**Kick-off: walk-behind glazing robot with vacuum lifter**

Glaziers on building sites still carry heavy panes by hand. They need a battery machine that one walking operator can drive, and that picks up a pane with vacuum, takes it to the opening and lines it up. We expect to sell 100 a year in the middle price class: buyers compare prices, but won't accept a weak machine.

**Lifting**
- 400 kg with the pane 0.65 m ahead of the front wheels, 150 kg at 1.3 m and 100 kg at 1.6 m.
- On a level floor, a 1.25 overload must not tip it.
- The centre of an upright 400 kg pane must rise to 2.9 m.
- Panes come off A-frame racks and go in upright, or laid back up to 75° in roofs.
- Turn a 400 kg pane in its own plane, gripped up to 150 mm off its centre.
- Shift the pane 120 mm to either side at 0.65 m reach, with the wheels standing.
- After any single vacuum leak, twice the rated load must still be held (EN 13155).

**Moving**
- Pass a 1.05 m opening, empty or with a pane carried edge-on.
- 4 km/h empty; short loading ramps of 1 in 10, empty.
- No more than 250 N at the handle to steer.
- Machine mass 700 kg, for hoists and trailers.

**Supply and site**
- 24 V battery, an 8-hour working day, charged from a mains socket.
- Dust and splashing water. No oil may reach finished floors or glass.

**Making it**
We are a steel fabricator with a small machine shop. There is no money for tools that serve one part only, and welding jigs must be few and simple.

# The design

**What tips first**

The pane hangs ahead of the front wheels, so the front axle is the tipping line. With 406 mm tyres it lies 203 mm behind the tyres' front. My shortest level boom puts the glass 970 mm ahead of the axle, so 400 kg makes 388 kg m. With the 1.25 overload I need 485 kg m behind the axle.

A fixed boom that reaches 1.6 m would hold 400 kg about 1.8 m out whenever it is level. That needs 900 kg m, nearly twice as much. So the boom telescopes, and the load chart falls with reach. Folding legs in front would also add stability, but they would stand where the pane goes.

I set the wheelbase at 1,290 mm and put the mass at the tail: two 37 kg batteries just ahead of the rear wheels, and steel weights on and under the rear deck. The steel weights lie at least 1.09 m behind the front axle. I estimate the machine at 808 kg with its centre 0.601 m behind the axle, or 486 kg m. That is a margin of 1.25 with nothing spare.

The rear wheels steer. At 320 mm track they turn ±90° under the deck, but they support little sideways. Two hand-swung arms therefore put rollers 744 mm from the centre line while a pane is being set. They stand 4 mm off the floor, which the tyres' sag under a pane takes up.

**Lift and reach**

Hydraulic cylinders would be smaller for their force, but they bring a power pack, hoses and drips. I take 24 V electric actuators, which hold their load without current.

Two 20 kN lift actuators stand outside the column. With the boom level, the pane makes 3.92 kN × 1.80 m = 7.1 kN m, and boom and head add about 2. The pair gives 40 kN × 0.42 m = 16.8 kN m. The harder pose is about 48° up with the telescope out and the glass at the same reach. The lever is then 0.29 m, for 11.6 kN m against about 9.

The boom is three S355 box tubes, 150 × 100, 130 × 80 and 110 × 60 mm, all with 4 mm walls. In that raised pose the middle tube carries about 5 kN m at the outer tube's mouth: 5,000 N m / 57.7 cm³ is near 90 MPa. A 10 kN actuator drives the first 700 mm. At 70° the pane weighs 3.7 kN along the boom, and the rest is for the moving tubes, the head and friction.

One stage reaches 1.47 m, short of 1.6. A second actuator would add weight out on the boom for a rare job, so the last 300 mm is pulled out by hand, without a pane, and pinned.

The tubes slide on acetal pads and buttons. Welded tube varies, so shims of 0 to 2 mm under each pad set the play.

**Sideways without a carriage**

A cross slide under the column would need rails that bear about 8 kN m of overturning. I turn the whole column by ±6° instead, on an 80 mm post in two taper roller bearings, 185 mm over the pair. The post sees 8,000 N m / 50.3 cm³ = 159 MPa. One 10 kN actuator on a 0.197 m arm turns it. The price is that the pane yaws by up to 6° with the shift, and the head's 45° swing steps are too coarse to take that out. The swing lock must therefore adjust by 6° either way, and how it holds between its steps is still to be worked out. Squaring the pane takes back over a fifth of its shift, so 5° of slew would leave only 102 mm. With a full corner the column's foot would clear the slew anchor by only 1 mm at 6°; cut back there, it clears it by 5 mm.

**The head**

One actuator on a plain lever can't swing the head through every attitude at every boom angle. I let the lift do part of it: at 70° boom the head covers 4° below level to nearly 90° up, and with the boom level 20° up to 74° down. The 16 kN tilt actuator has 0.16 m on its shortest lever, for 2.6 kN m. The pane needs at most 3.92 × 0.454 = 1.8, and the head about 0.2. The actuator's foot sits on a truss that is pinned to the boom's nose, so extending the boom doesn't tilt the glass.

Behind the cups a fork swings 90° to either side by hand and locks with a 16 mm pin. The glass then stands 348 mm from the centre line, inside the tyres. With a 400 kg pane swung like this and gripped off centre, I estimate 202 MPa in the truss's 8 mm plates. Plates of 6 mm would see 269 MPa, which leaves 1.3 to yield, not the usual 1.5.

Turning a pane gripped 150 mm off centre takes 3,924 N × 0.15 m = 589 N m. By hand on a 0.6 m arm that is almost 1 kN, so it is motorised. A self-locking worm motor of 110 N m drives a 19-tooth pinion and a 126-tooth wheel, which gives about 690 N m after 5% loss. The tooth force is 110 / 0.0285 = 3.9 kN. On module 3, 20 mm wide, that makes about 205 MPa at the pinion's roots and 940 MPa on the flanks. The case-hardened pinion bears that, but soft C45 doesn't, so the wheel's teeth must be induction-hardened.

**Holding on when a hose fails**

Four 410 mm cups hang on two vacuum circuits, each feeding two diagonal cups, so that a leak leaves the pane held at opposite corners. Each circuit has its own pump, tank, check valve and gauge. Two cups at 65 kPa press with 2 × π × 0.192² × 65,000 = 15 kN. Holding 7.85 kN against sliding then needs a friction coefficient of 0.52.

**Plates that find their own place**

At 100 a year without special tools, nearly everything I make is laser-cut plate, brake-bent sheet, sawn tube or turned bar. The main chassis and column plates locate by 40 mm tabs in slots, which saves jigs there. Boom and head still need them. Bearing housings are turned and welded in, and their seats are finished after welding because the heat pulls them. Gears are hobbed. Pivot pins are 42CrMo4, held by a head and a circlip, with shims for the spread of welded forks.

I buy the wheels, the 1,200 W transaxle with its brake, actuators, worm motor, cups, pumps, rotary union, tiller head, pendant and power electronics. The control board is ours.

**Wires, stops and the limiter**

The boom's wires and two vacuum hoses roll in an energy chain on a shelf inside the tubes. A rotary union passes the vacuum through the hollow spindle, and the hoses to the cups are tied to the sliding sleeves.

Strain sensors on the rear axle warn before the rear wheels lift, and then only moves that shorten the reach still run. The spring brake alone gives 20 N m × 20 / 0.203 m / 1,208 kg = 1.6 m/s², enough to lift the rear wheels. With a pane the machine therefore creeps at 0.25 m/s and the controller slows it at 0.5 m/s². The brake closes at standstill.

**Building and mending it**

Chassis, column, boom and head are welded and coated first. Then come steering, transaxle, stabilisers, batteries and ballast. The column drops in from above, and its lower bearing and nut go up through a 150 mm hatch in the floor. Wheels, vacuum units and the electrics tray follow, then boom, head and covers. A battery slides out sideways once its leads, clamp and end plate are off.

**Check against the memo**

- 400 kg at 0.65 m: met on estimated masses, with a tipping margin of about 1.4 there. With the boom level the pane hangs at 0.77 m, where 1.25 is only just reached: to be tested. Four more cups would cut it to about 1.19, so they need some 19 kg more counterweight over the rear axle.
- 150 kg at 1.3 m and 100 kg at 1.6 m: met on estimated masses, with 173 kg at 1.47 m and 128 kg at 1.77 m.
- Pane centre at 2.9 m: met, 3.23 m with the telescope out.
- Racks, upright and 75° back: met; the head tilts 20° up from the boom's line, so 75° takes the boom at about 55° of its 70°.
- Turning 150 mm off centre: met; it stalls at about 176 mm.
- 120 mm sideways: missed with the pane squared up, until the swing lock adjusts; it is then 122 mm at 0.65 m reach. Without that, 158 mm leaves it 6° askew.
- Twice the load after a leak: missed on paper, as rubber grips dry glass with about 0.5 and wet glass with less. Each circuit must feed four cups, which needs only 0.26 but costs counterweight; to be tested, above all on wet glass.
- 1.05 m opening: met. It is 930 mm over the crossbars with the cups slid in, and 879 mm over the tyres with a pane edge-on, held above or ahead of the wheels.
- 4 km/h: met on the drive's rating, 5 km/h.
- Ramp of 1 in 10: met; 80 N m a wheel plus rolling drag, against a peak of 190.
- 250 N at the handle: to be tested.
- 700 kg: missed, about 808 kg. The counterweights, some 139 kg, are what the reach costs. All must lift off for transport, leaving 669 kg plus some 26 for four more cups and their bars. That is close enough to 700 that it must be weighed, and will the buyer accept the lifting off?
- Eight hours: to be tested. 24 V × 130 Ah is 3.1 kWh.
- Mains charging: met, with the charger on board.
- Dust and splashing: to be tested. The large gear is open, with a guard only at the mesh.
- Oil: to be tested. There is no hydraulic circuit, but the gearboxes rely on their seals, and grease from the open gear could reach the glass. That gear needs a full cover, which also keeps dust out.
- No special tools: met. Few, simple jigs: to be tested, since boom and head have no tabs. Cost: not costed.

Some weak spots must go before release. On a 2° slope the tipping margin falls to about 1.16, so the axle sensors must also stop the drive until the pane is drawn in. For that the board needs an output into the traction controller's key line, as it can only slow the drive to creep. If the supply fails outright at creep, the brake closes at once and the rear wheels may hop, so creep must slow until a full-load test down a 2° slope shows that this can't tip it. With a 400 kg pane swung and slewed, one front wheel may carry 765 kg, and some 80 more with eight cups and the grip 150 mm off centre. The wheel is rated for 600 kg at walking pace and the transaxle for 1,200 kg on both sides together, so their makers must confirm 845 kg on one side at creep, or stronger ones take their place. With the boom low, the cups can be driven into the mudguard or the floor, so the board must stop the actuators short of both, from their position signals and new ones for rotation, swing and hand stage, with the sleeves taken as fully out.

Not yet in the model that follows:
- Holding up release: eight cups, lift-off counterweights, front wheels and transaxle, swing lock, gear cover, hardened teeth on the large gear, position sensors, and the limits on drive, creep and boom.

design.py (build123d, millimetres) builds the pieces and their assembly, and ends with product, the parts list, where each made piece names the folder of its shop programs. Its other words: bodies: what moves as one, the first standing still; joins: how the copies of a body hold; joints: a tree, each at 0 in the pose drawn; flexible: thin and springy; stops: copies that meet at the end of a range; loops: pins that close a linkage; couples: gears, screws, belts and cables; rolls: how it runs on the floor; cables: drawn only; order: each copy with the way it comes from, and how far; show: about six seconds of the product at work; along: threaded on before the wire is fixed; beside: lies by the product; carries: the load of its use; yearly: how many are made in a year; spec: the ratings, loads, sizes and flows of such a product; drives: what moves each axis; tools: tool points with their payload; harnesses: wires and cables with their ends, holds and runs, cut to length. Part 1 of 6:

FILE: design.py
"""Walk-behind glazing robot: 400 kg on four vacuum cups, 24 V, all drives electric."""
import math

from build123d import *


ADD, CUT = Mode.ADD, Mode.SUBTRACT
FORE, AFT, LEFT, RIGHT, UP, DOWN = (1, 0, 0), (-1, 0, 0), (0, 1, 0), (0, -1, 0), (0, 0, 1), (0, 0, -1)
SIDES = (-1, 1)  # right, then left


def polar(radius, angle, centre=(0, 0)):
    return (centre[0] + radius * math.cos(math.radians(angle)), centre[1] + radius * math.sin(math.radians(angle)))


def grid(a, b, centre=(0, 0)):
    """Four points, a and b to each side of the centre."""
    return [(centre[0] + s * a, centre[1] + t * b) for s in SIDES for t in SIDES]


# Fits and standard parts
CLEAR = {3: 3.4, 4: 4.5, 5: 5.5, 6: 6.6, 8: 9, 10: 11, 12: 13.5}  # ISO 273 clearance holes
LEAD = 0.5  # lead-in chamfer
SEAM = 0.5  # open corner of folded sheet
CONE_TIGHT, CUP_TIGHT, HUB_TIGHT = 0.02, 0.07, 0.015  # interference of a bearing's cone, of its cup, and of a wheel bearing in its hub
WELD_GAP = 0.3  # round a turned piece that is welded into a cut hole
HEADS = {"ISO4762": {3: (5.5, 3, 2.5), 4: (7, 4, 3), 5: (8.5, 5, 4), 6: (10, 6, 5), 8: (13, 8, 6), 10: (16, 10, 8)},
         "ISO7380": {4: (7.6, 2.2, 2.5), 6: (10.5, 3.3, 4), 8: (14, 4.4, 5)},
         "ISO4017": {8: (13, 5.3, 0), 10: (16, 6.4, 0), 12: (18, 7.5, 0)}}  # across, high, key
NUTS = {8: (13, 6.8, 9.2), 12: (18, 10.8, 14.4), 16: (24, 14.8, 19.6)}  # flats, high, with nylon ring
CIRCLIPS = {20: (19, 2.6, 4), 25: (23.9, 3, 4.4)}  # DIN 471: groove, back, lug
CLIP_T, CLIP_SLOT = 1.2, 1.3
PIN_SHIMS, SHIM_PACK = {20: 28, 25: 35}, 2  # DIN 988 rings under each circlip, 0.5 to 4 thick to suit the welded and coated fork
MAIN_PIN, LINK_PIN = 25, 20
PIN_PLAY, END_PLAY, PIN_HEAD, PIN_TAIL = 0.1, 0.3, 5, 3
BUSH = (25, 28, 21.5, 35, 1.5)  # ISO 3547: bore, seat, long, flange, wall
BOSS_D, BOSS_L = 48, 118  # lift, tilt and swing share one boss
JAW = 61  # half the gap of the forks round that boss
SMALL_BEARING, SMALL_SPAN = (50, 90, 21.75, 20, 17), 52  # ISO 355 30210 and the pair's width
LARGE_BEARING, LARGE_SPAN = (80, 140, 28.25, 26, 22), 185  # ISO 355 30216 and the pair's width
SMALL_ROLLERS, LARGE_ROLLERS, CONTACT_ANGLE = (20, 9.4, 14.12, -128, 143.5), (21, 14.1, 14.2, -203, 224.3), 16  # count, across, lean, apex, from it
SMALL_NUT, LARGE_NUT = (50, 1.5, 70, 11), (80, 2, 105, 15)  # DIN 981 KM10, KM16: thread, pitch, outside, high
NUT_SLOT = (6, 7)
SMALL_SEAL, LARGE_SEAL = (60, 90, 8), (100, 140, 12)  # DIN 3760
SMALL_HOUSING_D, LARGE_HOUSING_D, SEAT_SHOULDER = 108, 158, 4
TIE_HOLE = 7  # for cable ties
TENON, TENON_PLAY = (40, 5), 0.6  # tabs that locate the plates for welding: long, deep
WALL_TENONS, TUB_TENONS, DECK_TENONS, HORN_TENONS, CHEEK_TENONS = (-120, 120), (560, 780), (560, 690), (190, 380), (485, 560)  # their middles
FOOT_T, FOOT_LAND = 4, 9  # feet of boxed units

# Linear actuators: closed length, stroke, end of the tube
LIFT_ACTUATOR, REACH_ACTUATOR, TILT_ACTUATOR, SLEW_ACTUATOR = (810, 600, 775), (1150, 700, 1040), (632, 400, 606), (305, 50, 250)
EYE_D, EYE_W, ROD_D, TUBE_D = 38, 30, 28, 56
EYE_JAW = 16  # half the gap of a fork round an eye
GEARBOX = (28, 100, 37, 112)  # from, to, half width, top
MOTOR_D, MOTOR_L, MOTOR_OFFSET = 60, 115, 72
ACTUATOR_SOCKET, ACTUATOR_PLUG = (18, 0, 80), (12, 9)  # IEC 61076-2-111, L-coded: across, deep
ROD_GUIDE, SCREW_NUT = 35, (44, 30)

# Chassis; the origin is on the floor under the kingpin
WHEELBASE, TYRE_D = 1290, 406
AXLE_Z = TYRE_D / 2
FRONT_TRACK, REAR_TRACK = 715, 320
HALF = 400  # half the body's width
FLOOR_Z, SILL_Z, RAIL_Z, DECK_Z, SHOULDER_Z, TOP_Z = 130, 412, 440, 535, 650, 685
BAY_X0, BAY_X1, MID_X, BULKHEAD_X = 320, 510, 734, 1041  # battery bay, mid wall, front wall
TUB = 250  # half the width of the tub between the stabilisers
WALL, PLATE, HEAVY, DECK_T, SKIN = 6, 8, 10, 20, 2  # stock thicknesses
FOLD_T, PANEL_T = 4, 3
FLOOR_TOP = FLOOR_Z + WALL
CHAMFER = 45  # width of the covers' upper facet
SPINE_HALF, SPINE_X, SPINE_CHAMFER = 50, 48, 32  # the backbone between the doors
ROOF_FALL = 0.06  # doors and backbone fall toward the tail
SLEW_X, SLEW_Z = 625, 690  # slew axis, and the shoulder of its post
STEER_Z = 484  # shoulder of the kingpin
TRAY_Z = 386  # underside of the electrics tray

# Boom, with its origin on the lift pin, and head, with its origin on the tilt pin
LIFT_PIN, LIFT_ANGLE = (458, 1282), 13
TILT_PIN, TILT_ANGLE = (1374, 12), 17
BOOM_Z = -100  # the tubes' axis
LIFT_FOOT, LIFT_EYE, LIFT_Y = (490, 860), (1010, -238), 112
REACH_FOOT = (-40, -220)
REACH_EYE = (REACH_FOOT[0] + REACH_ACTUATOR[0], REACH_FOOT[1])
TILT_FOOT, TILT_EYE = (578, 228), (-79, 264)
SLEW_FOOT, SLEW_EYE, SLEW_LEVEL = (400, -137), (715, -234), 745
NOSE_PINS = [(1276, -13), (1284, -188)]
SWING_X = 80
OUTRIGGER_AT, OUTRIGGER_LEAN = (990, 345, 178), 18
FLOOR_HATCH, FLOOR_COVER = 150, (196, 62)  # under the slew nut; its cover: across, screws to each side
SLEW_DECK_Z = TOP_Z - PANEL_T - HEAVY
BAY_WALL = [(HALF - PANEL_T, FLOOR_TOP), (HALF - PANEL_T, SILL_Z), (392, SILL_Z), (392, 520), (HALF - SKIN, 520), (HALF - SKIN, 560), (380, 560), (380, 635), (335, SLEW_DECK_Z)]
LOOM_Z, LOOM_LANES, TIE_LAND = 425, {"tiller": -40, "column": 0, "boom": 40}, 10  # top of the rail that the looms lie on
LOOM_WINDOW = (-62, 62, LOOM_Z, 470, 8)
ISOLATOR, ISOLATOR_AT, ISOLATOR_STUD = (70, 66, 66), (-275, 597), (18, 50)  # behind the right door; studs: from its middle, from the wall
ISOLATOR_SPINDLE = [(0, -14), (9, -14), (9, -8), (6, -8), (6, 0), (0, 0)]  # its collar keeps the knob in
LEAD_WAYS = [(ISOLATOR_AT[0] - ISOLATOR[1] / 2 - 13, ISOLATOR_AT[1] + ISOLATOR_STUD[0]), (-300, 432)]  # for the battery's leads
BAY_WINDOW, INLET_WINDOW = (90, 215, 535, 640, 25), (-318, -256, 475, 531, 8)  # the second is for the charger's mains plug
MINUS_TIE = (170, 432)
KICK_SCREWS = [(365, 162), (470, 162)]
BAY_MIDDLE, BAY_HALF, BAY_END_Y = (BAY_X0 + BAY_X1) / 2, (BAY_X1 - BAY_X0) / 2 - WALL, HALF - PANEL_T - WALL
BAY_LUG, BAY_SCREW, BAY_END_STEP = (26, 30), (16, 453), 5  # screw: from the wall, height
KICK_STRIP = (332, BAY_X1, FLOOR_Z, 185, 3)
TUB_SIDE = [(BAY_X1, FLOOR_TOP), (BULKHEAD_X, FLOOR_TOP), (BULKHEAD_X, TRAY_Z - WALL), (MID_X + WALL, TRAY_Z - WALL, 5), (MID_X + WALL, SLEW_DECK_Z), (BAY_X1, SLEW_DECK_Z)]
TUB_WINDOWS = [(555, 695, 545, 640, 25), (555, 695, 350, 460, 25)]
MID_WINDOW = (-200, 200, 190, 385, 30)  # in the bay wall too
RAIL_W, RAIL_TIE = 32, 19  # a loom rail's width, and its ties from the wall
RAIL_TIES = (BAY_X1 + RAIL_TIE, MID_X - RAIL_TIE)
SHELF_Z, SHELF_WINDOW = 515, (560, 690, 120, 205, 25)
SADDLE_SCREWS, SADDLE_NOTCH = grid(80, 113, (SLEW_X + 12, 0)), LARGE_HOUSING_D / 2 + 8  # the panel's halves meet under the column
BULKHEAD_Z = 115
MOTOR_WAYS = [(y, 415) for y in (-205, -173, -141)]  # for the leads of motor and brake
SADDLE_Y, SADDLE_H = 215, 37  # the transaxle's saddles
PAD_Z = AXLE_Z + SADDLE_H
HORN = [(BULKHEAD_X + WALL, FLOOR_TOP), (1110, FLOOR_TOP, 30), (1215, PAD_Z + HEAVY), (1350, PAD_Z + HEAVY), (1375, RAIL_Z - PANEL_T), (BULKHEAD_X + WALL, RAIL_Z - PANEL_T)]
HORN_Y, HORN_WINDOW = SADDLE_Y + 10, [(1095, 240, 15), (1180, 305, 30), (1180, 385, 20), (1095, 385, 20)]
AXLE_PAD, SADDLE_BOLT = (-62, 62, -28, 28, 5), (45, 8)  # bolts: fore and aft, inboard
FOLD_R, SKIN_R, PANEL_R, WALL_R = 5, 2.5, 3.5, 8  # inside bend radii
GUARD_HALF, GUARD_X, GUARD_LIP = 410, 1385, (1462, 385)
MUDGUARD = [[(BULKHEAD_X, -GUARD_HALF, RAIL_Z, 5), (GUARD_X, -GUARD_HALF, RAIL_Z), (GUARD_X, GUARD_HALF, RAIL_Z), (BULKHEAD_X, GUARD_HALF, RAIL_Z, 5)],
            [(GUARD_X, -GUARD_HALF, RAIL_Z), (GUARD_LIP[0], -GUARD_HALF, GUARD_LIP[1], 12), (GUARD_LIP[0], GUARD_HALF, GUARD_LIP[1], 12), (GUARD_X, GUARD_HALF, RAIL_Z)]]
RAIL_LOW, RAIL_IN, SADDLE_X0, SADDLE_X1 = 328, 310, 523, 745
RAIL = [[(BAY_X1, -HALF, RAIL_LOW), (BULKHEAD_X, -HALF, RAIL_LOW), (BULKHEAD_X, -HALF, RAIL_Z), (SADDLE_X1, -HALF, RAIL_Z), (SADDLE_X0, -HALF, SILL_Z), (BAY_X1, -HALF, SILL_Z)],
        [(BAY_X1, -HALF, RAIL_LOW), (BULKHEAD_X, -HALF, RAIL_LOW), (BULKHEAD_X, -TUB - 0.5, RAIL_IN), (BAY_X1, -TUB - 0.5, RAIL_IN)]]
SKIRT_PLAN = [(BAY_X0 - 3, HALF), (30, 274), (-172, 250), (-225, 160), (-225, 0)]
ARCH = [(0.2, RAIL_Z, 45), (0.03, FLOOR_Z), (0, FLOOR_Z)]  # share of the first facet's length, height, radius
LOCK_RIB = [(62, 450, 3), (120, 450, 10), (240, 500, 5), (240, DECK_Z - DECK_T), (62, DECK_Z - DECK_T)]
BACKBONE_LOW = 480
LOOM_GROMMET, LOOM_EXIT = (60, 54, 63), (460, 3)  # hole, bore, lip; place
TILLER_HOLE_X = 112
LATCH_Y = 100
SLEW_ANCHOR, ANCHOR_Y = [(470, 700, 5), (422, 745, 10), (422, 776, 3), (368, 776, 3)], 30
ANCHOR_TIES = {"column": (395, 745), "boom": (395, 702)}
LUG_R = 22
ANCHOR_LUG = [(370, -ANCHOR_Y - DECK_T), (SLEW_FOOT[0] - LUG_R, SLEW_FOOT[1] - LUG_R, 20), (SLEW_FOOT[0] + LUG_R, SLEW_FOOT[1] - LUG_R, 20), (SLEW_FOOT[0] + LUG_R, -ANCHOR_Y - DECK_T)]
LASHING_RING = (27, 66, 10)  # half width and drop of the centre line, wire
GUARD_GUSSET = [(BULKHEAD_X + WALL, 345), (1075, 350, 10), (1150, 415, 10), (1150, RAIL_Z - PANEL_T), (BULKHEAD_X + WALL, RAIL_Z - PANEL_T)]
LEVEL_AT, LEVEL_SECTION = (-150, -220), [(0, 0), (17, 0), (17, 2), (12, 2), (12, 8, 1), (9, 8), (9, 7), (0, 7)]

# Covers
COVER_PATH = [(748, TOP_Z), (985, 657), (1105, 540), (1105, RAIL_Z + SKIN), (1135, RAIL_Z + SKIN)]
COVER_SCREWS = [(1123, y) for y in (-330, 0, 330)]
COVER_SEAL = (8, 8, 1.2)  # deep, foot, squeeze
DOOR_GAP = 3
DOOR_PLAN = [(SADDLE_X0 - DOOR_GAP, HALF), (304, HALF), (SPINE_X, 267), (SPINE_X, SPINE_HALF + DOOR_GAP), (SADDLE_X0 - DOOR_GAP, SPINE_HALF + DOOR_GAP)]
HANDLE_AT, HANDLE_SPAN = (168, 92), 100
HINGE_Z, HINGE_LEAF, HINGE_RIVET, RIVET_HOLE = (466, 612), (23, 48, 6), (15, 14), 5.3  # leaf: wide, high, thick
HANDLE_H, HANDLE_W = 40, 22
DOOR_CATCH, CATCH_BELOW = (SPINE_HALF - 2 - LATCH_Y, 18, -14, 14), 5

# Ballast and batteries
WEIGHT_FRONT = 200  # all counterweights lie behind this
BALLAST = [(90, 56, 10), (WEIGHT_FRONT, 56, 10), (WEIGHT_FRONT, 333, 15), (56, 258, 15), (56, 126, 10), (90, 126, 10)]  # notched for the door's catch
BALLAST_GRIP = (145, 177, 140, 250, 15)
BALLAST_BOLTS, BALLAST_HOLE, BALLAST_LAYERS = [(125, 95), (100, 225)], 15, 4
TAIL_WEIGHT, TAIL_T, TAIL_LAYERS, FINGER_ROOM = [(9, 261, 10), (-166, 240, 10), (-215, 157, 10)], 15, 5, 172  # inside the skirt, round the lock finger's sweep
DECK_WEIGHT = [(31, 58, 10), (WEIGHT_FRONT, 58, 10), (WEIGHT_FRONT, 337, 10), (31, 263, 10)]  # inside the skirt, ahead of the lock rib
WASHER_12 = (13, 24, 2.5)
BATTERY, BATTERY_Y, BATTERY_POST = (173, 330, 280), 221, (40, 125, 18)  # post: forward, to each side, high
BATTERY_X = BAY_X0 + WALL + BATTERY[0] / 2
CLAMP_Z = FLOOR_TOP + BATTERY[2]
CLAMP_HALF, CLAMP_SCREW, CLAMP_STRAP, CLAMP_TONGUE, CLAMP_LEGS = 60, (35, 38), (30, 85), 30, (55, -25)

# Wheels and axles; a wheel's z points outboard
CARCASS = [(101, 63), (114, 63), (118, 71), (150, 85, 60), (182, 76), (192, 62), (196, 25)]  # half the section: radius, from the middle
TREAD_ROWS = [[(190, 2), (AXLE_Z, 2), (AXLE_Z, 22), (190, 22)], [(188, 27), (AXLE_Z - 0.5, 27), (AXLE_Z - 2, 47), (188, 47)], [(180, 52), (AXLE_Z - 2.5, 52), (AXLE_Z - 7, 77, 14), (174, 82), (172, 72)]]
TREAD_BLOCKS, TREAD_SHARE = 40, 0.78
WHEEL_FACE, DISC_T, WHEEL_PCD, SPIGOT_D = 20, 5, 98, 58  # 4 x M12 on 98, 58 spigot
RIM_SECTION = [(101, 63), (113, 63), (114, 69, 2), (108, 69), (106, 66), (98, 66, 3), (98, 48, 2), (92, 44, 2), (92, 36), (86, 32, 2)]
AXLE_TUBE, AXLE_HALF, HALF_SHAFT = 60, 345, 30
AXLE_CASE, AXLE_MOTOR, AXLE_BRAKE = (180, 40, 146), (130, 190), (100, 35)  # diameter, (from,) length
AXLE_MOTOR_AT = (124, 135)  # centre distance and angle
MOTOR_POSTS = (-125, -85)
HUB_FLANGE = (128, 12)
KINGPIN_FOOT, KINGPIN_TOP, KINGPIN_STUB = 168, 596, 30
CROSS_PIN, CROSS_PIN_Z = (10, 55), 573  # ISO 8752
SMALL_END, STUB_R = SMALL_SPAN + SMALL_NUT[3] + 2, (KINGPIN_STUB - PIN_PLAY) / 2
FINGER_HALF, FINGER_L, FINGER_R, FINGER_Z = 15, 80, 44, 453
REAR_AXLE_D, AXLE_THREAD, WHEEL_BEARING = 35, (16, 30), (25, 52, 15)  # M16; 6205
AXLE_SENSOR, SENSOR_Y, SENSOR_SCREW = (66, 18, 14), 75, 26  # long, wide, high; from the kingpin; screws from its middle
AXLE_FLAT, SENSOR_TAP, SENSOR_WAY = (72, 15), 11, (0, 462)  # flat: long, over the axis; depth of thread; the leads' way through the rear wall
KINGPIN_TAB, KINGPIN_TAB_Z = (24, 20), 385  # the sensors' leads are tied to it
HUB_SEATS = (-40, 5)  # where the two bearings begin
HUB_D, HUB_ENDS = 68, (-42, 35)
RACE_D = 33.6
HUB_SPACER = (31, 25.5, HUB_SEATS[1] - HUB_SEATS[0] - WHEEL_BEARING[2])
WASHER_16 = (17, 30, 6)
HUB_CAP = [(24.5, -8), (26.07, -8), (26.07, 0), (28, 0), (28, 2), (26, 2), (26, 18, 7), (0, 18), (0, 16.5), (24.5, 16.5, 5.5)]
SHIELD_T = 0.5

# Steering arm and tiller
ARM_JAW, BLOCK_HALF = 22.5, 22.5
TILLER_PIN, TILLER_STOP = (-165, 585), 16  # the stop plate's underside above the pin
SPRING_FOOT, SPRING_TOP = (-220, 553), (-215, 793)
STEERING_CHEEK = [(18, 552, 3), (18, KINGPIN_TOP - 3, 3), (-30, KINGPIN_TOP - 3), (-45, 610, 5), (-190, 610, 22), (-236, 562, 10), (-232, 540, 10), (-150, 540, 20), (-110, 552, 20)]
STOP_PLATE_L = 85
TILLER_TUBE, TILLER_ENDS = (40, 50, 3), (-23, 445)
TILLER_SLEEVE, TILLER_BOLT_Z, TILLER_CABLE_Z = (18, 12.2, 44), 420, 95
SPRING_LUG, SPRING_JAW = [(25, -16), (25, 34), (-12, 6, 10), (-12, -12, 9)], 5.5
GAS_SPRING, GAS_EYE = (245, 80, 8, 18, 122), (16, 10, 8.1, 20)  # long, stroke, rod, tube, body; eye, thick, hole, shoulder
SPRING_SPACER = (9, 12, ARM_JAW - SPRING_JAW)
HEAD_SECTIONS = [(0, 62, 56, 0), (40, 78, 80, 0), (120, 88, 100, 2), (200, 92, 110, 4), (240, 78, 104, 6)]  # height, deep, wide, forward
GRIP_PATH, GRIP_D = [(-6, 20, 30), (-14, 110, 50), (-26, 190, 120), (-26, 160, 185), (-12, 40, 180)], 32
THROTTLE_AT = (14, 57, 205)
BELLY_SECTIONS = [(0, 76, 100), (12, 72, 94), (24, 44, 70)]
THROTTLE_WING, THROTTLE_T = [(-12, 24, 8), (48, 20, 8), (44, -12, 6), (18, -10, 8), (14, -46, 7), (-6, -40, 7)], 26

# Stabilisers, with the origin on the pivot; the leaning pivot lowers the roller as the arm swings out
ARM_TUBE, ARM_ENDS, SECTOR_T = (50, 50, 4), (-350, 30), 12
INDEX_R = 45  # from a pivot to its index plunger
LUG_BACK = BULKHEAD_X - OUTRIGGER_AT[0]
STABILISER_LUG = [(LUG_BACK, 38), (0, 38, 30), (-66, 18, 15)]
LUG_LEVELS = (-ARM_TUBE[1] / 2 - 1 - HEAVY, ARM_TUBE[1] / 2 + SECTOR_T + 1)
STABILISER_STOP, STOP_ROOM = [(LUG_BACK, -54), (LUG_BACK, 64), (-58, 64, 20), (-58, 25), (25, 25), (25, -54)], 82
INDEX_SECTOR, INDEX_HOLE = [(-64, -19, 4), (22, -19, 4), (22, 64, 4), (-64, 64, 60)], 10.5
ROLLER_X, ROLLER_DROP, ROLLER_D, ROLLER_HALF = -422, 50, 76, 38
ROLLER_Z, BRACKET_R = -6, 13  # swung out, the roller stands upright 4 mm over the floor, which the tyres' sag under a pane takes up
BRACKET_TIP = polar(42, 180 - OUTRIGGER_LEAN, polar(ROLLER_DROP + HEAVY, 90 - OUTRIGGER_LEAN, (ROLLER_X, ROLLER_Z)))
ROLLER_PATH = [BRACKET_TIP, (ARM_ENDS[0], BRACKET_TIP[1] - (ARM_ENDS[0] - BRACKET_TIP[0]) * math.tan(math.radians(OUTRIGGER_LEAN))), (ARM_ENDS[0], -32)]
ROLLER_SCREWS = grid(20, 26)
ROLLER_W = 66

# Column
FOOT_Z, FOOT_PLATE_T, POST_SPIGOT = SLEW_LEVEL + EYE_JAW, 15, 80
COLUMN_Z = FOOT_Z + FOOT_PLATE_T
JAW_OUT = 35  # half the width of the stirrup under the slew rod's eye
FOOT_NOTCH = [(762, -146, 8), (676, -146, 28), (676, -80, 28), (762, -80, 8)]  # room for the lowered lift actuator
COLUMN_FOOT = [(430, -40), (435, -84, 4), (600, -84, 20), (612, -165, 30), (690, -192, 15), (690, SLEW_EYE[1] - JAW_OUT, 12), (762, SLEW_EYE[1] - JAW_OUT, 4), *FOOT_NOTCH, (762, 84, 20), (430, 84, 8)]
JAW_T, JAW_HALF = 5, 24
JAW_PATH = [(JAW_OUT, EYE_JAW), (JAW_OUT, -EYE_JAW - JAW_T), (-JAW_OUT, -EYE_JAW - JAW_T), (-JAW_OUT, EYE_JAW)]
WING_X, WING_T = 435, 15
COLUMN_CHEEK = [(WING_X + WING_T, COLUMN_Z), (738, COLUMN_Z), (563, 1123, 60), (541, 1245, 40), (486, 1316, 26), (424, 1316, 28), (426, 1185, 100), (WING_X + WING_T, 966, 100)]
CHEEK_SCREWS = [(472, 1225), (472, 1185), (540, 1140), (450, 1140)]  # pendant holder or beacon; stop button
CHEEK_TIE = (452, 1060)
COLUMN_WING = [(80, COLUMN_Z), (142, 825, 15), (142, 885, 6)]
PENDANT_SOCKET, WING_TIE = (-38, 825), 36
WEB_X, WEB_TOP = 52, 880
LIFT_LUG = [(WING_X + WING_T, 828), (LIFT_FOOT[0] + LUG_R, LIFT_FOOT[1] - LUG_R, 20), (LIFT_FOOT[0] + LUG_R, LIFT_FOOT[1] + LUG_R, 20), (WING_X + WING_T, LIFT_FOOT[1] + LUG_R)]
CHEEK_Y = JAW + HEAVY
HOLDER_X, HOLDER_ARMS, HOLDER_FLOOR, HOLDER_LIP = (450, 528), (1190, 1214, 36), (464, 500, 1140), (50, 1178)  # arms: from, to, out; floor: from, to, height; lip: out, top
HOLDER_BACK = [(HOLDER_FLOOR[0], HOLDER_FLOOR[2]), (HOLDER_FLOOR[0], HOLDER_ARMS[0]), (HOLDER_X[0], HOLDER_ARMS[0]), (HOLDER_X[0], HOLDER_ARMS[1]), (460, HOLDER_ARMS[1]), (460, 1238, 8), (492, 1238, 8), (498, HOLDER_ARMS[1], 5),
               (HOLDER_X[1], HOLDER_ARMS[1]), (HOLDER_X[1], HOLDER_ARMS[0]), (HOLDER_FLOOR[1], HOLDER_ARMS[0], 5), HOLDER_FLOOR[1:]]
PENDANT_HOLDER = [[(x, -CHEEK_Y, *rest) for x, *rest in HOLDER_BACK]]
PENDANT_HOLDER += [[(x, -CHEEK_Y, HOLDER_ARMS[1]), (x, -CHEEK_Y, HOLDER_ARMS[0]), *[(x, -CHEEK_Y - HOLDER_ARMS[2], z, 6) for z in HOLDER_ARMS[:2]]] for x in HOLDER_X]
PENDANT_HOLDER += [[(x, -CHEEK_Y - out, HOLDER_FLOOR[2]) for x, out in ((HOLDER_FLOOR[0], 0), (HOLDER_FLOOR[1], 0), (HOLDER_FLOOR[1], HOLDER_LIP[0]), (HOLDER_FLOOR[0], HOLDER_LIP[0]))]]
PENDANT_HOLDER += [PENDANT_HOLDER[-1][2:] + [(x, -CHEEK_Y - HOLDER_LIP[0], HOLDER_LIP[1], 6) for x in HOLDER_FLOOR[:2]]]
LENS_THREAD = (42, 8, 2)  # across, long, pitch
BEACON_D, BEACON_OUT, BEACON_SEAT = 56, 40, (30, 56)
STOP_BOX = (CHEEK_SCREWS[2][0] - CHEEK_SCREWS[3][0] - 2 * FOOT_LAND, 68, 50)
MUSHROOM = [(0, 0), (13, 0), (13, 16), (20, 18), (20, 32, 8), (0, 34)]
PLUG = [(0, -4), (6, -4), (6, 4), (7.5, 4), (7.5, 16), (6.5, 17), (6.5, 32), (4, 44), (0, 44)]  # IEC 61076-2-101
PENDANT, PENDANT_AT, PENDANT_TURN = (260, 70, 36), (-410, -960), 238
PENDANT_KEYS, PENDANT_STOP_X, MAGNET = range(26, 189, 27), 230, (20, 4, 65)  # magnet: across, proud of the back, from the cord

# Boom
OUTER_TUBE, MIDDLE_TUBE, INNER_TUBE = (100, 150, 4), (80, 130, 4), (60, 110, 4)  # wide, high, wall
OUTER_ENDS, MIDDLE_ENDS, INNER_ENDS, MITRE = (-135, 1085), (-95, 1180), (-85, 1232), 15
SLOPE = math.tan(math.radians(MITRE))
PAD, PAD_SCREW, PAD_BACK = (90, 60, 4.8), 32, 32  # long, wide, thick; screws from its middle; side pads behind the mouth
SLIDE_SHIM, BUTTON_SHIM = 1, (17, 40)  # under each pad and button: 0 to 2 thick, chosen for the measured tubes to leave 0.4 to 0.8 of play
HAND_STROKE, LOCK_PIN_D = 300, 16
CAP_SCREWS = [(-122, -35), (-122, 35)]
BUTTON, BUTTON_X = (40, 16, 4.5), 70  # across, spigot, spigot's length; from the tail
INNER_TIES = [(-65, 1), (-65, -1), (215, -1), (490, -1), (765, -1), (1215, -1)]  # place, and upper or lower wall
PAD_HOLES = (8.2, LOCK_PIN_D + 1)  # for the tips of the screws that hold it, and for the lock pin
BUTTON_TIGHT = 0.14
PAD_STRAP, PAD_WASHER = (82, 24, 6), (8.4, 21, 4)
OUTER_COLLAR = [(1005, -33, 4), (1064, -33, 4), (1100, -170, 10), (1040, -215, 20), (1030, -262, 20), (986, -262, 20), (986, -205, 20), (1030, -135, 30)]
RIB_ENDS, RIB_Z, TIE_REAR = (990, 1050), -204, 1003
GUSSET_IN, GUSSET_OUT = OUTER_TUBE[0] / 2 + WALL, LIFT_Y + EYE_JAW + WALL
GUSSET = [[(808, GUSSET_IN, -46, 10), (955, GUSSET_IN, -46, 8), (978, GUSSET_IN, -105), (862, GUSSET_IN, -105), (808, GUSSET_IN, -70, 10)],
          [(862, GUSSET_IN, -105), (978, GUSSET_IN, -105), (RIB_ENDS[1], GUSSET_OUT, -190), (984, GUSSET_OUT, -190)],
          [(984, GUSSET_OUT, -190), (RIB_ENDS[1], GUSSET_OUT, -190), (RIB_ENDS[1], GUSSET_OUT, -222, 20), (1034, GUSSET_OUT, -262, 22), (984, GUSSET_OUT, -262, 22)]]
RIB_W = LIFT_Y + EYE_JAW - OUTER_TUBE[0] / 2 - PLATE
KEY_HOLE = 18
PIVOT_EAR = [(-60, -120, 10), (60, -120, 10), (34, 34, 30), (-34, 34, 30)]
LIFTING_EAR, LIFTING_HOLE = [(78, -22, 10), (122, -66, 10), (184, -66, 20), (184, -24, 15), (150, -14, 20), (110, 34, 16), (78, 26, 16)], (101, 11)
BOOM_BOTTOM = BOOM_Z - OUTER_TUBE[1] / 2
REACH_LUG = [(-100, BOOM_BOTTOM), (REACH_FOOT[0] - LUG_R, REACH_FOOT[1] - LUG_R, 20), (REACH_FOOT[0] + LUG_R, REACH_FOOT[1] - LUG_R, 20), (REACH_FOOT[0] + LUG_R, BOOM_BOTTOM)]
SHELF_ENDS, SHELF_Y, SHELF_TOP, SHELF_SCREWS, SHELF_TIES = (-123, 1075), 9, -34, (-116, -103), (-75, 110, 290, 468)
CHAIN, CHAIN_R, CHAIN_PITCH, CHAIN_ENDS, CHAIN_BEND = (24, 20, 2), 32, 20, (480, -55), 520  # wide, high, wall; fixed and moving end
CHAIN_SCREWS = [(CHAIN_ENDS[0] - 76, 0), (CHAIN_ENDS[1] + 9, -19)]
GLIDE, GLIDE_X = (18, 8, 5), 980  # across, spigot, spigot's length
CAP_PATH, CAP_LAP = [(-137, -75), (-182, -38), (-182, 42), (-137, 75)], -110
CAP_HALF = OUTER_TUBE[0] / 2 + SKIN
GROMMET, LEAD_GROMMET, SENSOR_GROMMET = (30, 24, 34), (22, 16, 25), (12, 5, 15)  # hole, bore, lip
MIDDLE_COLLAR = [(1098, -43, 4), (1162, -43, 4), (1192, -158, 10), (1124, -246, 20), (1086, -240, 18), (1086, -200, 12), (1128, -165, 15)]
LOCK_PIN_L, LOCK_PIN_HEAD = 110, [(7.95, 0), (13, 0), (13, 4), (9, 7), (9, 14), (15, 18), (15, 24, 3), (5, 24), (5, 28), (0, 28)]
NOSE_CHEEK = [(MIDDLE_ENDS[1] - 44 * SLOPE, BOOM_Z + 44), (1228, -50, 20), (1254, 18, 26), (1308, 14, 26), (1292, -120, 60), (1320, -212, 26), (1258, -222, 26), (1238, -150, 20), (MIDDLE_ENDS[1] + 44 * SLOPE, BOOM_Z - 44)]
NOSE_TUBE = (38, MAIN_PIN + 0.5, 2 * JAW - 1)  # the bore's play takes up the welding jig's tolerance

# Truss on the boom's nose
TRUSS = [(560, 288, 25), (542, 205, 25), (881, 66, 40), (1094, 55, 80), (1191, 17, 60), (1220, -48, 60), (1258, -130, 80), (1254, -216, 25), (1312, -216, 25), (1315, -34, 45), (1404, -16, 28), (1404, 38, 28), (1330, 52, 40), (1060, 274, 60)]  # the throat under the tilt pin makes room for the swung fork
TRUSS_WINDOWS = [[(625, 218, 5), (919, 228, 8), (911, 104, 8)], [(1043, 226, 6), (1225, 70, 5), (1039, 108, 8)]]
LAMPS, LAMP = [(981, 182), (978, 138)], (88, 28, 12, 36)  # long, high, proud, screws from the middle
LAMP_LEDS, LED_PITCH = 7, 7.5
TRUSS_TIES, TRUSS_TIE_W = [(555, 250, -78), (900, 74, 3), (1178, 51, 65)], 44  # x, z, slope

# Yoke and swing fork
YOKE_T = 12
YOKE_IN = BOSS_L / 2 - YOKE_T
YOKE_CHEEK = (-34, 54, -YOKE_IN, YOKE_IN)
YOKE_R, YOKE_BACK, SWING_STEPS = 58, -26, (-90, -45, 0, 45, 90)
FORK_R = 36
SWING_LOCK_R, SWING_LOCK_L, SWING_HOLE = 40, 160, LOCK_PIN_D + 0.1  # the lock pin passes both plates of fork and yoke
LEVER_CLAW = [(62, 310, 4), (49, 317, 4), (34, 286, 7), (18, 294, 7), (32, 325, 4), (19, 331, 4)]
TILT_LEVER = [(-20, BOSS_L / 2), (SWING_X - FORK_R, BOSS_L / 2), (SWING_X - FORK_R, 100, 30), (24, 235, 50), *LEVER_CLAW, (-12, 278, 30), (-94, 292, 20), (-106, 248, 20), (-50, 218, 40)]
LEVER_TIE = (5, 84)
FORK_WALL_X, SPINDLE_X = 214, 218
FORK_PLATE = [(SWING_X - FORK_R + 1, FORK_R, FORK_R - 1), (SWING_X + 35, FORK_R, 20), (175, 70, 20), (FORK_WALL_X, 70)]
FORK_WAIST = 26  # half the lower plate's width where, swung aside and tilted down, it lies in the truss's throat
LOWER_FORK_PLATE = [*FORK_PLATE[:2], (135, FORK_WAIST, 20), (152, FORK_WAIST, 20), (195, FORK_PLATE[-1][1], 20), FORK_PLATE[-1]]
UNION_X = 145  # ports and torque lug of the rotary union
FORK_GROMMET, FORK_WAY_X = (22, 13, 27), 153
MODULE, PRESSURE_ANGLE, BACKLASH, ROOT_R, WHEEL_TEETH, PINION_TEETH = 3, 20, 0.15, 1.2, 126, 19
PINION_ANGLE, MOTOR_BOLT = 105, 29  # round the spindle from the left; bolts to each side of the shaft
PINION_AT = polar(MODULE * (WHEEL_TEETH + PINION_TEETH) / 2, PINION_ANGLE)
FORK_WALL = [(-74, -76, 5), (74, -76, 5), (74, 76, 10), (8, 272, 20), (-104, 272, 12), (-104, 150, 30), (-74, 76, 30)]
GEAR_X, GEAR_T, GEAR_W, GEAR_WEB = 242, 12, 20, 8  # the hub's rear face; hub, teeth and spokes end in one front face
TEETH_X = GEAR_X + GEAR_T - GEAR_W
SPINDLE_FLANGE, GEAR_SPIGOT, HUB_BOLTS = (124, 12), 40, grid(40, 30)
UNION_THREAD = (24, 1.5, 18)  # M24 x 1.5, deep
SPOKES, SPOKE_W, GEAR_HUB_R, GEAR_RIM_R = 6, 30, 72, 156
GEAR_RECESS = [(0, 0), (178, 0), (178, GEAR_W - GEAR_WEB - 2), (176, GEAR_W - GEAR_WEB), (67, GEAR_W - GEAR_WEB), (63, GEAR_W - GEAR_T), (0, GEAR_W - GEAR_T)]
PINION_W, MOTOR_SHAFT, KEY = 24, 25, (8, 15.8, 0.5)  # DIN 6885 key: wide, keyway's floor from the axis, its corners
PINION_X = TEETH_X - (PINION_W - GEAR_W) / 2
WORM_CASE, WORM_BARREL = (140, 60), (-90, -20, 72, -100, 84)  # across, deep; x, z, across, from, to
WORM_MOTOR = (74, -160, -345)  # across, from, to
LARGE_WASHER = (8.4, 30, 1.5)
NIP_BOX, NIP_FOOT, NIP_LEGS = (40, 42, 34), 20, (-36, -13)  # half wide, top, deep; where the right and left leg end
NIP_APRON, NIP_HOLE, NIP_SCREWS = [(-31, NIP_LEGS[0]), (-31, -55, 6), (31, -43, 6), (31, NIP_LEGS[1])], 34, [(52, 16), (0, 54)]
UNION_ROTOR = [(0, -14), (12, -14), (12, 0), (16, 0), (16, 2), (8, 2), (8, 14), (11, 14), (11, 20), (0, 20)]
UNION_ROOM = [(0, 2), (8.05, 2), (8.05, 13.9), (11.1, 13.9), (11.1, 20.1), (0, 20.1)]

# Cup frame
HUB_PLATE, HOSE_BORE = (112, 130, 12), 24
SPINE_TUBE, SPINE_SLEEVE, BAR_TUBE, CUP_SLEEVE = (50, 60, 4), (60, 70, 4), (40, 50, 3), (50, 60, 4)
SPINE_L, BAR_L, BAR_Z, CUP_Y = 1580, 930, 636, 395
SPINE_HOLES, BAR_HOLES = range(305, 666, 90), range(185, 366, 90)
SPINE_STOP, BAR_STOP = 767, 455  # screws whose heads keep the sleeves on
FRAME_X = GEAR_X + GEAR_T + HEAVY + SPINE_TUBE[1] / 2
BAR_X = FRAME_X + SPINE_SLEEVE[1] / 2 + BAR_TUBE[0] / 2
MANIFOLD, MANIFOLD_SCREW = (24, 48, 70), 25  # deep, wide, high
SLEEVE_ENDS, SLEEVE_LOCK, SLEEVE_KNOB = (545, 670), 575, 655  # at the innermost hole, the sleeve passes outside the pinion's guard
HOSE_TAB, TAB_Z, TAB_TIE = (0, 55, -21, 21, 3), 567, (35, 11)
TAB_X = FRAME_X + SPINE_SLEEVE[1] / 2
SLEEVE_PLAY = (CUP_SLEEVE[1] - BAR_TUBE[1]) / 2 - CUP_SLEEVE[2]  # a sleeve's knob draws it over by this, until its far wall bears
CUP_SLEEVE_L, CUP_LOCK, CUP_KNOB = 104, BAR_HOLES[-1] - CUP_Y, 25
CUP_FLANGE, CUP_SCREW = (60, 116, 15), 45
PLUNGER_BOSS_D, KNOB_BOSS_D = 32, 22
PLUNGER_TRAVEL, PLUNGER_HOLE = 10, 17
PLUNGER_PIN = [(0, -18), (4, -18), (4.98, -17), (4.98, 4), (6.4, 4), (6.4, 8), (4.98, 8), (4.98, 26.5), (9, 26.5), (9, 34), (15, 38), (15, 46, 4), (0, 46)]
KNOB = (45, 30, 16)  # across, high, stud
CUP_PLATE = [(0, 0), (58, 0, 3), (62, 16, 5), (178, 20, 3), (178, 28), (0, 28)]
CUP_LIP = [(178, 21), (188, 21, 5), (205, 44), (205, 48), (192, 48), (172, 34), (160, 34), (160, 28), (178, 28)]
CUP_PORT = (0, 85, 2)
GLASS_X = BAR_X + CUP_SLEEVE[0] / 2 + WALL + CUP_LIP[3][1]
GAUGE_BRACKET, GAUGE_WINDOW, GAUGE_AT = [(34, 625, 3), (130, 625, 5), (130, 680, 10), (188, 700, 20), (188, 758, 25), (34, 758, 6)], (52, 108, 695, 742, 6), (157, 727)
BRACKET_X = BAR_X - BAR_TUBE[0] / 2
G_QUARTER = (13.16, 1.337)  # ISO 228 G1/4
GAUGE_CASE = [(0, 8), (28, 8, 3), (28, 34, 1), (24, 34), (24, 29), (0, 29)]
TEE = (36, 22, 26)

# Actuators, pins and spacers
PIVOT_GRIP, TRUSS_GRIP, EYE_GRIP = 2 * (JAW + HEAVY), 2 * (JAW + PLATE), 2 * (EYE_JAW + HEAVY)
FOOT_GRIP, LUG_GRIP, REACH_GRIP = LIFT_Y + EYE_JAW + HEAVY - JAW, GUSSET_OUT - OUTER_TUBE[0] / 2, MIDDLE_TUBE[0] + 2 * PLATE
SWING_GRIP = 2 * JAW + YOKE_T + HEAVY
SPACER_TUBE, WIDE_SPACER_TUBE, SPACER_Y = (21, 25), (26, 30), EYE_W / 2 + 0.5  # bore, outside; from an eye's middle

# Electrics and vacuum supply, under the front cover
TRAY, TRAY_SCREWS = (752, 1035, -385, 385, 10), grid(125, TUB + 12, (893, 0))
TRAY_TOP = TRAY_Z + PANEL_T
CHARGER, CHARGER_AT = (170, 90, 65), (625, 503)
TRACTION, TRACTION_AT = (160, 110, 45), (915, -185)
CONTACTOR, CONTACTOR_AT = (70, 56, 45), (975, -350)
FUSE_BOX, FUSE_BOX_AT = (100, 90, 45), (840, -325)
DRIVER, DRIVER_AT = (120, 190, 45), (950, 10)
BOARD, BOARD_AT, STANDOFF = (170, 120, 1.6), (915, 180), (4.2, 10)
BOARD_HOLE, BOARD_HOLES = 3.2, [(x, y) for x in (-79, 0, 79) for y in (-54, 54)]
BOARD_PLUGS = {"J1": ((-36, 52), ["+24V", "GND"]),  # place and nets
               "J2": ((-68, 46), ["STOP", "VALVE_A", "FEED_A", "VAC_A", "FEED_A", "PUMP_A", "STOP", "VALVE_B", "FEED_B", "VAC_B", "FEED_B", "PUMP_B"]),
               "J3": ((-28, -48), ["STOP", "COIL", "BUS_A", "STOP", "GND", None, "BUS_B", "FAST"]),
               "J4": ((-66, -48), ["LOOP_1", "LOOP_2", "BACK_2", "BACK_1", "ALARM", "BEACON", "GND", None, "LOOP_2", "STOP", "BACK_2", "COIL", "PENDANT", "GND", "BUS_A", "BUS_B"]),
               "J5": ((-76, -12), ["LAMPS", "RED", "GREEN", None]),
               "J6": ((-76, -30), ["KEY_FEED", "LOOP_1", "BACK_1", "COIL_LOW", None, "SENSE", "LOAD_R", "SENSE", "LOAD_L", None])}
TANK, TANK_D, TANK_AT = (220, 90, 30), 110, (895, 175)

PUMP, PUMP_AT = (150, 70, 30), (915, 55)
VALVE = (70, 44, 40)
FILTER, FILTERS_AT = (56, 50, 70), [(920, 352), (920, 296)]
TRAY_NOTCH, TRAY_TIE = (805, 170), (780, 200)  # for the vacuum units' wires and hoses
PLUGS = {"Mega-Fit 2x1": (13, 8, 11), "Mega-Fit 2x2": (13, 13.5, 11), "Mega-Fit 2x4": (25, 13.5, 11), "Mini-Fit 2x1": (10, 6, 9), "Mini-Fit 2x2": (10, 10, 9), "Mini-Fit 2x3": (14.5, 10, 9),
         "Micro-Fit 2x1": (7.5, 4.5, 6), "Micro-Fit 2x2": (7.5, 7.5, 6), "Micro-Fit 2x3": (10.5, 7.5, 6), "Micro-Fit 2x6": (19.5, 7.5, 6)}  # Molex sockets: along the row, across, deep
SOCKET_Z = 26
TERMINAL_H = 5  # shoulder of a terminal stud
TRACTION_STUDS = {"B+": (25, -38), "B-": (-45, -38), "B+ on": (15, 38), "B- on": (-25, 38), "M1": (55, -5), "M2": (55, 30)}
TRACTION_SOCKETS = {"tiller": ("Mini-Fit 2x3", (-80, 25, SOCKET_Z), AFT, LEFT), "key": ("Micro-Fit 2x2", (-55, 0, 45), UP, FORE), "brake": ("Mini-Fit 2x1", (80, 44, SOCKET_Z), FORE, UP)}
CONTACTOR_STUDS = {"in": (-18, 0), "out": (18, 0)}
CONTACTOR_SOCKETS = {"coil": ("Micro-Fit 2x1", (-18, 20, 45), UP, FORE)}
FUSE_STUDS = {"in": (-32, -25), "out": (30, -25), "minus in": (-32, 25), "minus out": (30, 25)}
FUSE_SOCKETS = {"charger": ("Mega-Fit 2x1", (-12, 0, 45), UP, LEFT), "control": ("Mini-Fit 2x1", (10, 0, 45), UP, LEFT)}
DRIVER_STUDS = {"B+": (0, -70), "B-": (-42, -70)}
DRIVER_SOCKETS = {"column": ("Mega-Fit 2x4", (-60, -30, SOCKET_Z), AFT, LEFT), "boom": ("Mega-Fit 2x2", (-60, 32, SOCKET_Z), AFT, LEFT), "bus": ("Micro-Fit 2x2", (40, -70, 45), UP, FORE),
                  "column senders": ("Micro-Fit 2x6", (-60, 0, SOCKET_Z), AFT, LEFT), "boom sender": ("Micro-Fit 2x3", (-60, 60, SOCKET_Z), AFT, LEFT)}
CLINCH_HOLE, CLINCH_NUT = 8.7, (11, 4.1, 8.75, 2.2)  # body and shank: across, high
TANK_TOP, G_HALF = 12 + TANK_D, (20.96, 1.814)  # ISO 228 G1/2
PUMP_MOTOR, PUMP_HEAD = (60, 95), (50, 105)  # across, long; long, high


# Sketch features
def figure(corners):
    """A flat face through corners (x, y); a third number rounds that corner."""
    face = Face(Wire.make_polygon([c[:2] for c in corners]))
    for c in corners:
        if len(c) > 2 and c[2]:
            face = face.fillet_2d(c[2], [face.vertices().sort_by_distance((c[0], c[1], 0))[0]])
    return face if face.normal_at().Z > 0 else -face


def outline(corners, mode=ADD):
    add(figure(corners), mode=mode)


def both_sides(half, index=0):
    """A symmetric outline from its one half; index is the coordinate that changes sign."""
    return half + [tuple(-v if k == index else v for k, v in enumerate(c)) for c in half[::-1]]


def oblong(x0, x1, y0, y1, r=0, mode=ADD):
    outline([(x0, y0, r), (x1, y0, r), (x1, y1, r), (x0, y1, r)], mode)


def holes(d, *centres):
    with Locations(*centres):
        Circle(d / 2, mode=CUT)


def tenons(middles, edge, way=-1):
    """Tabs under (-1) or over (1) a level edge."""
    for at in middles:
        oblong(at - TENON[0] / 2, at + TENON[0] / 2, edge, edge + way * TENON[1])


def mortises(t, *centres, angle=0):
    """Slots for the tabs of a plate t thick."""
    with Locations(*centres):
        Rectangle(TENON[0] + TENON_PLAY, t + TENON_PLAY, angle, mode=CUT)


def inset(corners, by):
    """The outline with each edge moved inward by its own distance."""
    count = len(corners)
    turn = math.copysign(1, sum(a[0] * b[1] - a[1] * b[0] for a, b in zip(corners, corners[1:] + corners[:1])))
    lines = []
    for k in range(count):
        a, b = corners[k], corners[(k + 1) % count]
        length = math.dist(a[:2], b[:2])
        nx, ny = turn * (a[1] - b[1]) / length, turn * (b[0] - a[0]) / length
        lines.append((nx, ny, nx * a[0] + ny * a[1] + by[k]))
    meet = lambda p, q: ((p[2] * q[1] - q[2] * p[1]) / (p[0] * q[1] - q[0] * p[1]), (p[0] * q[2] - q[0] * p[2]) / (p[0] * q[1] - q[0] * p[1]))
    return [(*meet(lines[k - 1], lines[k]), *corners[k][2:]) for k in range(count)]


def involute_teeth(teeth):
    """Outline of a 20 degree spur gear, with a tooth on +x."""
    pitch = MODULE * teeth / 2
    base, tip, root = pitch * math.cos(math.radians(PRESSURE_ANGLE)), pitch + MODULE, pitch - 1.25 * MODULE
    roll = lambda r: math.degrees(math.tan(math.acos(base / r)) - math.acos(base / r))
    half = lambda r: math.degrees((math.pi * MODULE / 2 - BACKLASH) / (2 * pitch)) + roll(pitch) - roll(max(r, base))
    flank, edges = (max(base, root), pitch, tip), []
    for k in range(teeth):
        a, step = 360 * k / teeth, 360 / teeth
        for s in SIDES:
            edges.append(Edge.make_three_point_arc(*[polar(r, a + s * half(r)) for r in flank]))
            if base > root:
                edges.append(Edge.make_line(polar(root, a + s * half(root)), polar(base, a + s * half(base))))
        edges.append(Edge.make_three_point_arc(polar(tip, a - half(tip)), polar(tip, a), polar(tip, a + half(tip))))
        edges.append(Edge.make_three_point_arc(polar(root, a + half(root)), polar(root, a + step / 2), polar(root, a + step - half(root))))
    face = Face(Wire(edges))
    face = face.fillet_2d(ROOT_R, [v for v in face.vertices() if math.hypot(v.X, v.Y) < root + 0.01])
    add(face if face.normal_at().Z > 0 else -face)


# Solid features
def block(x0, x1, y0, y1, z0, z1, r=0, along=None, mode=ADD):
    """A box; r rounds its edges along one axis, or all of them."""
    box = Solid.make_box(abs(x1 - x0), abs(y1 - y0), abs(z1 - z0), Plane((min(x0, x1), min(y0, y1), min(z0, z1))))
    add(box.fillet(r, box.edges().filter_by(along) if along else box.edges()) if r else box, mode=mode)


def rod(d, start, way, length, edge=0, mode=ADD):
    """A cylinder from start along way; edge rounds its rims."""
    bar = Solid.make_cylinder(d / 2, length, Plane(start, z_dir=way))
    add(bar.fillet(edge, bar.edges().filter_by(GeomType.CIRCLE)) if edge else bar, mode=mode)


def drill(d, start, way, depth):
    rod(d, start, way, depth, mode=CUT)


def drill_at(place, d, depth):
    """A hole that goes down from a place, square to it."""
    drill(d, place.position, -Plane(place).z_dir, depth)


def turned(profile, mode=ADD):
    """Revolves the section (radius, z) about z."""
    add(Solid.revolve(Plane.XZ * figure(profile), 360, Axis.Z), mode=mode)


def hexagon(flats, z0, z1, mode=ADD):
    add(Solid.extrude(Pos(0, 0, z0) * figure([polar(flats / math.sqrt(3), 60 * k) for k in range(6)]), (0, 0, z1 - z0)), mode=mode)


def box_tube(section, x0, x1, mitre=0):
    """Hollow section (wide, high, wall) along x; a mitre leaves the lower wall of its front end longer."""
    wide, high, wall = section
    rim = lambda less, r: figure(both_sides([(wide / 2 - less, less - high / 2, r), (wide / 2 - less, high / 2 - less, r)])).outer_wire()
    tube = Solid.extrude(Plane.YZ.offset(x0) * Face(rim(0, 2 * wall), [rim(wall, wall)]), (x1 - x0 + (high if mitre else 0), 0, 0))
    nx, nz = polar(1, mitre)
    add(tube.split(Plane((x1, 0, 0), z_dir=(nx, 0, nz)), Keep.BOTTOM) if mitre else tube)


def sheet_layout(facets, t, r):
    """Flats and bends of folded sheet. Facets are corners (x, y, z, radius) on its outer face, the first anticlockwise
    from outside; each hangs on the earlier facet with which it shares the longest edge, and other shared edges are seams."""
    key = lambda c: tuple(round(v, 3) for v in c[:3])
    rim = lambda f: [(key(a), key(b)) for a, b in zip(f, f[1:] + f[:1])]
    facets, parents = list(facets), [None]
    for k in range(1, len(facets)):
        parent = max(range(k), key=lambda j: sum(math.dist(*edge) for edge in set(rim(facets[j])) & set(rim(facets[k]) + rim(facets[k][::-1]))))
        parents.append(parent)
        if set(rim(facets[parent])) & set(rim(facets[k])):
            facets[k] = facets[k][::-1]
    normals = [sum((Vector(a[:3]).cross(Vector(b[:3])) for a, b in zip(f, f[1:] + f[:1])), Vector()).normalized() for f in facets]
    flats, folds = [], {}
    for k, facet in enumerate(facets):
        plane, trims, hinges = Plane(facet[0][:3], z_dir=normals[k]), [], {}
        for e, (a, b) in enumerate(rim(facet)):
            j = next((j for j, other in enumerate(facets) if (b, a) in rim(other)), None)
            if j is None:
                trims.append(0)
                continue
            along = (Vector(facet[(e + 1) % len(facet)][:3]) - Vector(facet[e][:3])).normalized()
            angle = math.copysign(normals[k].get_angle(normals[j]), along.cross(normals[k]).dot(normals[j]))
            slope = math.tan(math.radians(abs(angle)) / 2)
            if j == parents[k] or k == parents[j]:
                hinges[e] = (j, along, angle)
            trims.append((r + t * (angle > 0)) * slope if e in hinges else t * slope + SEAM / 2)
        corners = inset([(*tuple(plane.to_local_coords(Vector(c[:3])))[:2], *c[3:]) for c in facet], trims)
        flats.append((plane, corners))
        for e, (j, along, angle) in hinges.items():
            ends = [plane.from_local_coords(corners[i % len(facet)][:2]) for i in (e, e + 1)]
            relief = [t * (i % len(facet) in hinges) for i in (e - 1, e + 1)]
            folds[k, j] = (ends[0] + along * relief[0], ends[1] - along * relief[1], along, angle)
    bends = []
    for k in range(1, len(facets)):
        (a, b, along, angle), (d, c, *_) = folds[parents[k], k], folds[k, parents[k]]
        bends.append((parents[k], k, a + along * max(0, (c - a).dot(along)), b + along * min(0, (d - b).dot(along)), angle))
    return flats, bends


def folded(facets, t, r):
    """Sheet of thickness t, bent with inside radius r."""
    flats, bends = sheet_layout(facets, t, r)
    solids = [Solid.extrude(plane * figure(corners), plane.z_dir * -t) for plane, corners in flats]
    for parent, _, a, b, angle in bends:
        out = flats[parent][0].z_dir
        axis = Axis(a - out * (r + t), b - a) if angle > 0 else Axis(a + out * r, a - b)
        solids.append(Solid.revolve(Face(Wire.make_polygon([a, b, b - out * t, a - out * t])), abs(angle), axis))
    add(solids[0].fuse(*solids[1:], tol=1e-4))


def other_hand(facets):
    return [[(c[0], -c[1], *c[2:]) for c in facet[::-1]] for facet in facets]


def strip(path, half):
    """Facets of a strip that runs clockwise along the path (x, z), half to each side."""
    return [[(a[0], -half, a[1]), (b[0], -half, b[1]), (b[0], half, b[1]), (a[0], half, a[1])] for a, b in zip(path, path[1:])]


# Sections of turned pieces that several joints share
def sleeve_profile(outside, bore, length):
    a, b = bore / 2, outside / 2
    return [(a + LEAD, 0), (b - LEAD, 0), (b, LEAD), (b, length - LEAD), (b - LEAD, length), (a + LEAD, length), (a, length - LEAD), (a, LEAD)]


def pin_profile(d, grip):
    """Headed pin with a DIN 471 groove; its play comes off the shank."""
    r, head, groove, z = (d - PIN_PLAY) / 2, d / 2 + PIN_HEAD, CIRCLIPS[d][0] / 2, -grip - SHIM_PACK - END_PLAY
    end = z - CLIP_SLOT - PIN_TAIL
    return [(0, end), (r - 1, end), (r, end + 1), (r, z - CLIP_SLOT), (groove, z - CLIP_SLOT), (groove, z), (r, z), (r, 0), (head, 0), (head, PIN_HEAD - 1), (head - 1, PIN_HEAD), (0, PIN_HEAD)]


def housing_profile(bearing, span, outside, seal):
    """Seats for two taper roller bearings back to back and a lip seal; z = 0 is the shaft's shoulder."""
    seat, wide, z0, z1 = (bearing[1] - CUP_TIGHT) / 2, bearing[2], -seal - 2, span - 2
    return [(seat + 1, z0), (outside / 2 - 1, z0), (outside / 2, z0 + 1), (outside / 2, z1 - 1), (outside / 2 - 1, z1), (seat + 1, z1), (seat, z1 - 1),
            (seat, span - wide), (bearing[1] / 2 - SEAT_SHOULDER, span - wide), (bearing[1] / 2 - SEAT_SHOULDER, wide), (seat, wide), (seat, z0 + 1)]


def journal_profile(bearing, span, nut):
    """Shaft from its shoulder through both bearings, a relief and the nut's thread."""
    r, end = bearing[0] / 2, span + nut[3] + 2
    return [(r, 0), (r, span - 6), (r - 2, span - 6), (r - 2, span - 1), (r, span - 1), (r, end - 1.5), (r - 1.5, end)]


# Standard parts
def screw(kind, d, length):
    wide, high, key = HEADS[kind][d]
    shank = [(0, -length), (0.4 * d, -length), (d / 2, 0.1 * d - length), (d / 2, 0)]
    with BuildPart() as part:
        if kind == "ISO4017":
            turned(shank + [(0, 0)])
            hexagon(wide, 0, high)
        else:
            crown = [(wide / 2, 0.9 * high), (0.45 * wide, high)] if kind == "ISO4762" else [(wide / 2, 0.15 * high), (0.42 * wide, 0.65 * high, 0.25 * wide), (0.22 * wide, high)]
            turned(shank + [(wide / 2, 0), *crown, (0, high)])
            hexagon(key, 0.45 * high, high, CUT)
    return part.part


def nut(d, nylon=False):
    flats, high, overall = NUTS[d]
    with BuildPart() as part:
        hexagon(flats, 0, high)
        if nylon:
            rod(0.9 * flats, (0, 0, high), UP, overall - high)
        drill(d, (0, 0, 0), UP, overall)
    return part.part


def ring(bore, outside, high):
    with BuildPart() as part:
        with BuildSketch():
            Circle(outside / 2)
            holes(bore, (0, 0))
        extrude(amount=high)
    return part.part


def circlip(d):
    groove, back, lug = CIRCLIPS[d]
    with BuildPart() as part:
        with BuildSketch():
            with Locations((0, 0.2 * back)):
                Circle(groove / 2 + 0.8 * back)
            oblong(-1.5 * lug, 1.5 * lug, 0.8 - groove / 2 - lug, 0, 1)
            holes(groove, (0, 0))
            oblong(-lug / 2, lug / 2, -groove, 0, mode=CUT)
            holes(lug / 2, *[(s * lug, -groove / 2 - 0.3 * lug) for s in SIDES])
        extrude(amount=CLIP_T)
    return part.part


def ball_lock_pin(length):
    r = LOCK_PIN_HEAD[0][0]
    with BuildPart() as part:
        turned([(0, -length), (r - 1, -length), (r, 2 - length), *LOCK_PIN_HEAD])
    return part.part


def taper_cup(bearing, rollers):
    outside, wide, apex = bearing[1] / 2, bearing[4], rollers[3]
    race = lambda z: (z - apex) * math.tan(math.radians(CONTACT_ANGLE)) + 0.04
    with BuildPart() as part:
        turned([(race(0), 0), (outside, 0, 1.5), (outside, wide), (race(wide), wide)])
    return part.part


def taper_cone(bearing, rollers):
    """Inner ring with its rollers and cage."""
    (bore, outside, overall, wide, _), (count, d, lean, apex, reach) = bearing, rollers
    taper, long = math.radians(CONTACT_ANGLE - lean), 0.68 * wide
    low, high = overall - 0.87 * wide, overall - 0.19 * wide
    small, large = ((z - apex) * math.tan(math.radians(lean) - taper) + 0.05 for z in (low, high))
    cage, flare, middle = (bore + outside) / 4 + 0.2 * d, 0.41 * wide * math.tan(math.radians(lean)), (low + high) / 2
    with BuildPart() as part:
        turned([(cage + s * flare - less * d, middle + s * 0.41 * wide) for s, less in ((-1, 0), (1, 0), (1, 0.12), (-1, 0.12))])
        with Locations(*[Rot(0, 0, 360 * k / count) * Location((0, 0, apex), (0, lean, 0)) * Pos(0, 0, reach) for k in range(count)]):
            Cone((reach - long / 2) * math.tan(taper), (reach + long / 2) * math.tan(taper), long)
        turned([((bore - CONE_TIGHT) / 2, overall - wide), (small + 0.12 * d, overall - wide), (small + 0.12 * d, low), (small, low), (large, high),
                (large + 0.35 * d, high), (large + 0.35 * d, overall), ((bore - CONE_TIGHT) / 2, overall, 1.5)])
    return part.part


def slotted_nut(size):
    d, _, outside, high = size
    with BuildPart() as part:
        with BuildSketch():
            Circle(outside / 2)
            holes(d, (0, 0))
            with PolarLocations(outside / 2, 4):
                Rectangle(*NUT_SLOT, mode=CUT)
        extrude(amount=high)
    return part.part
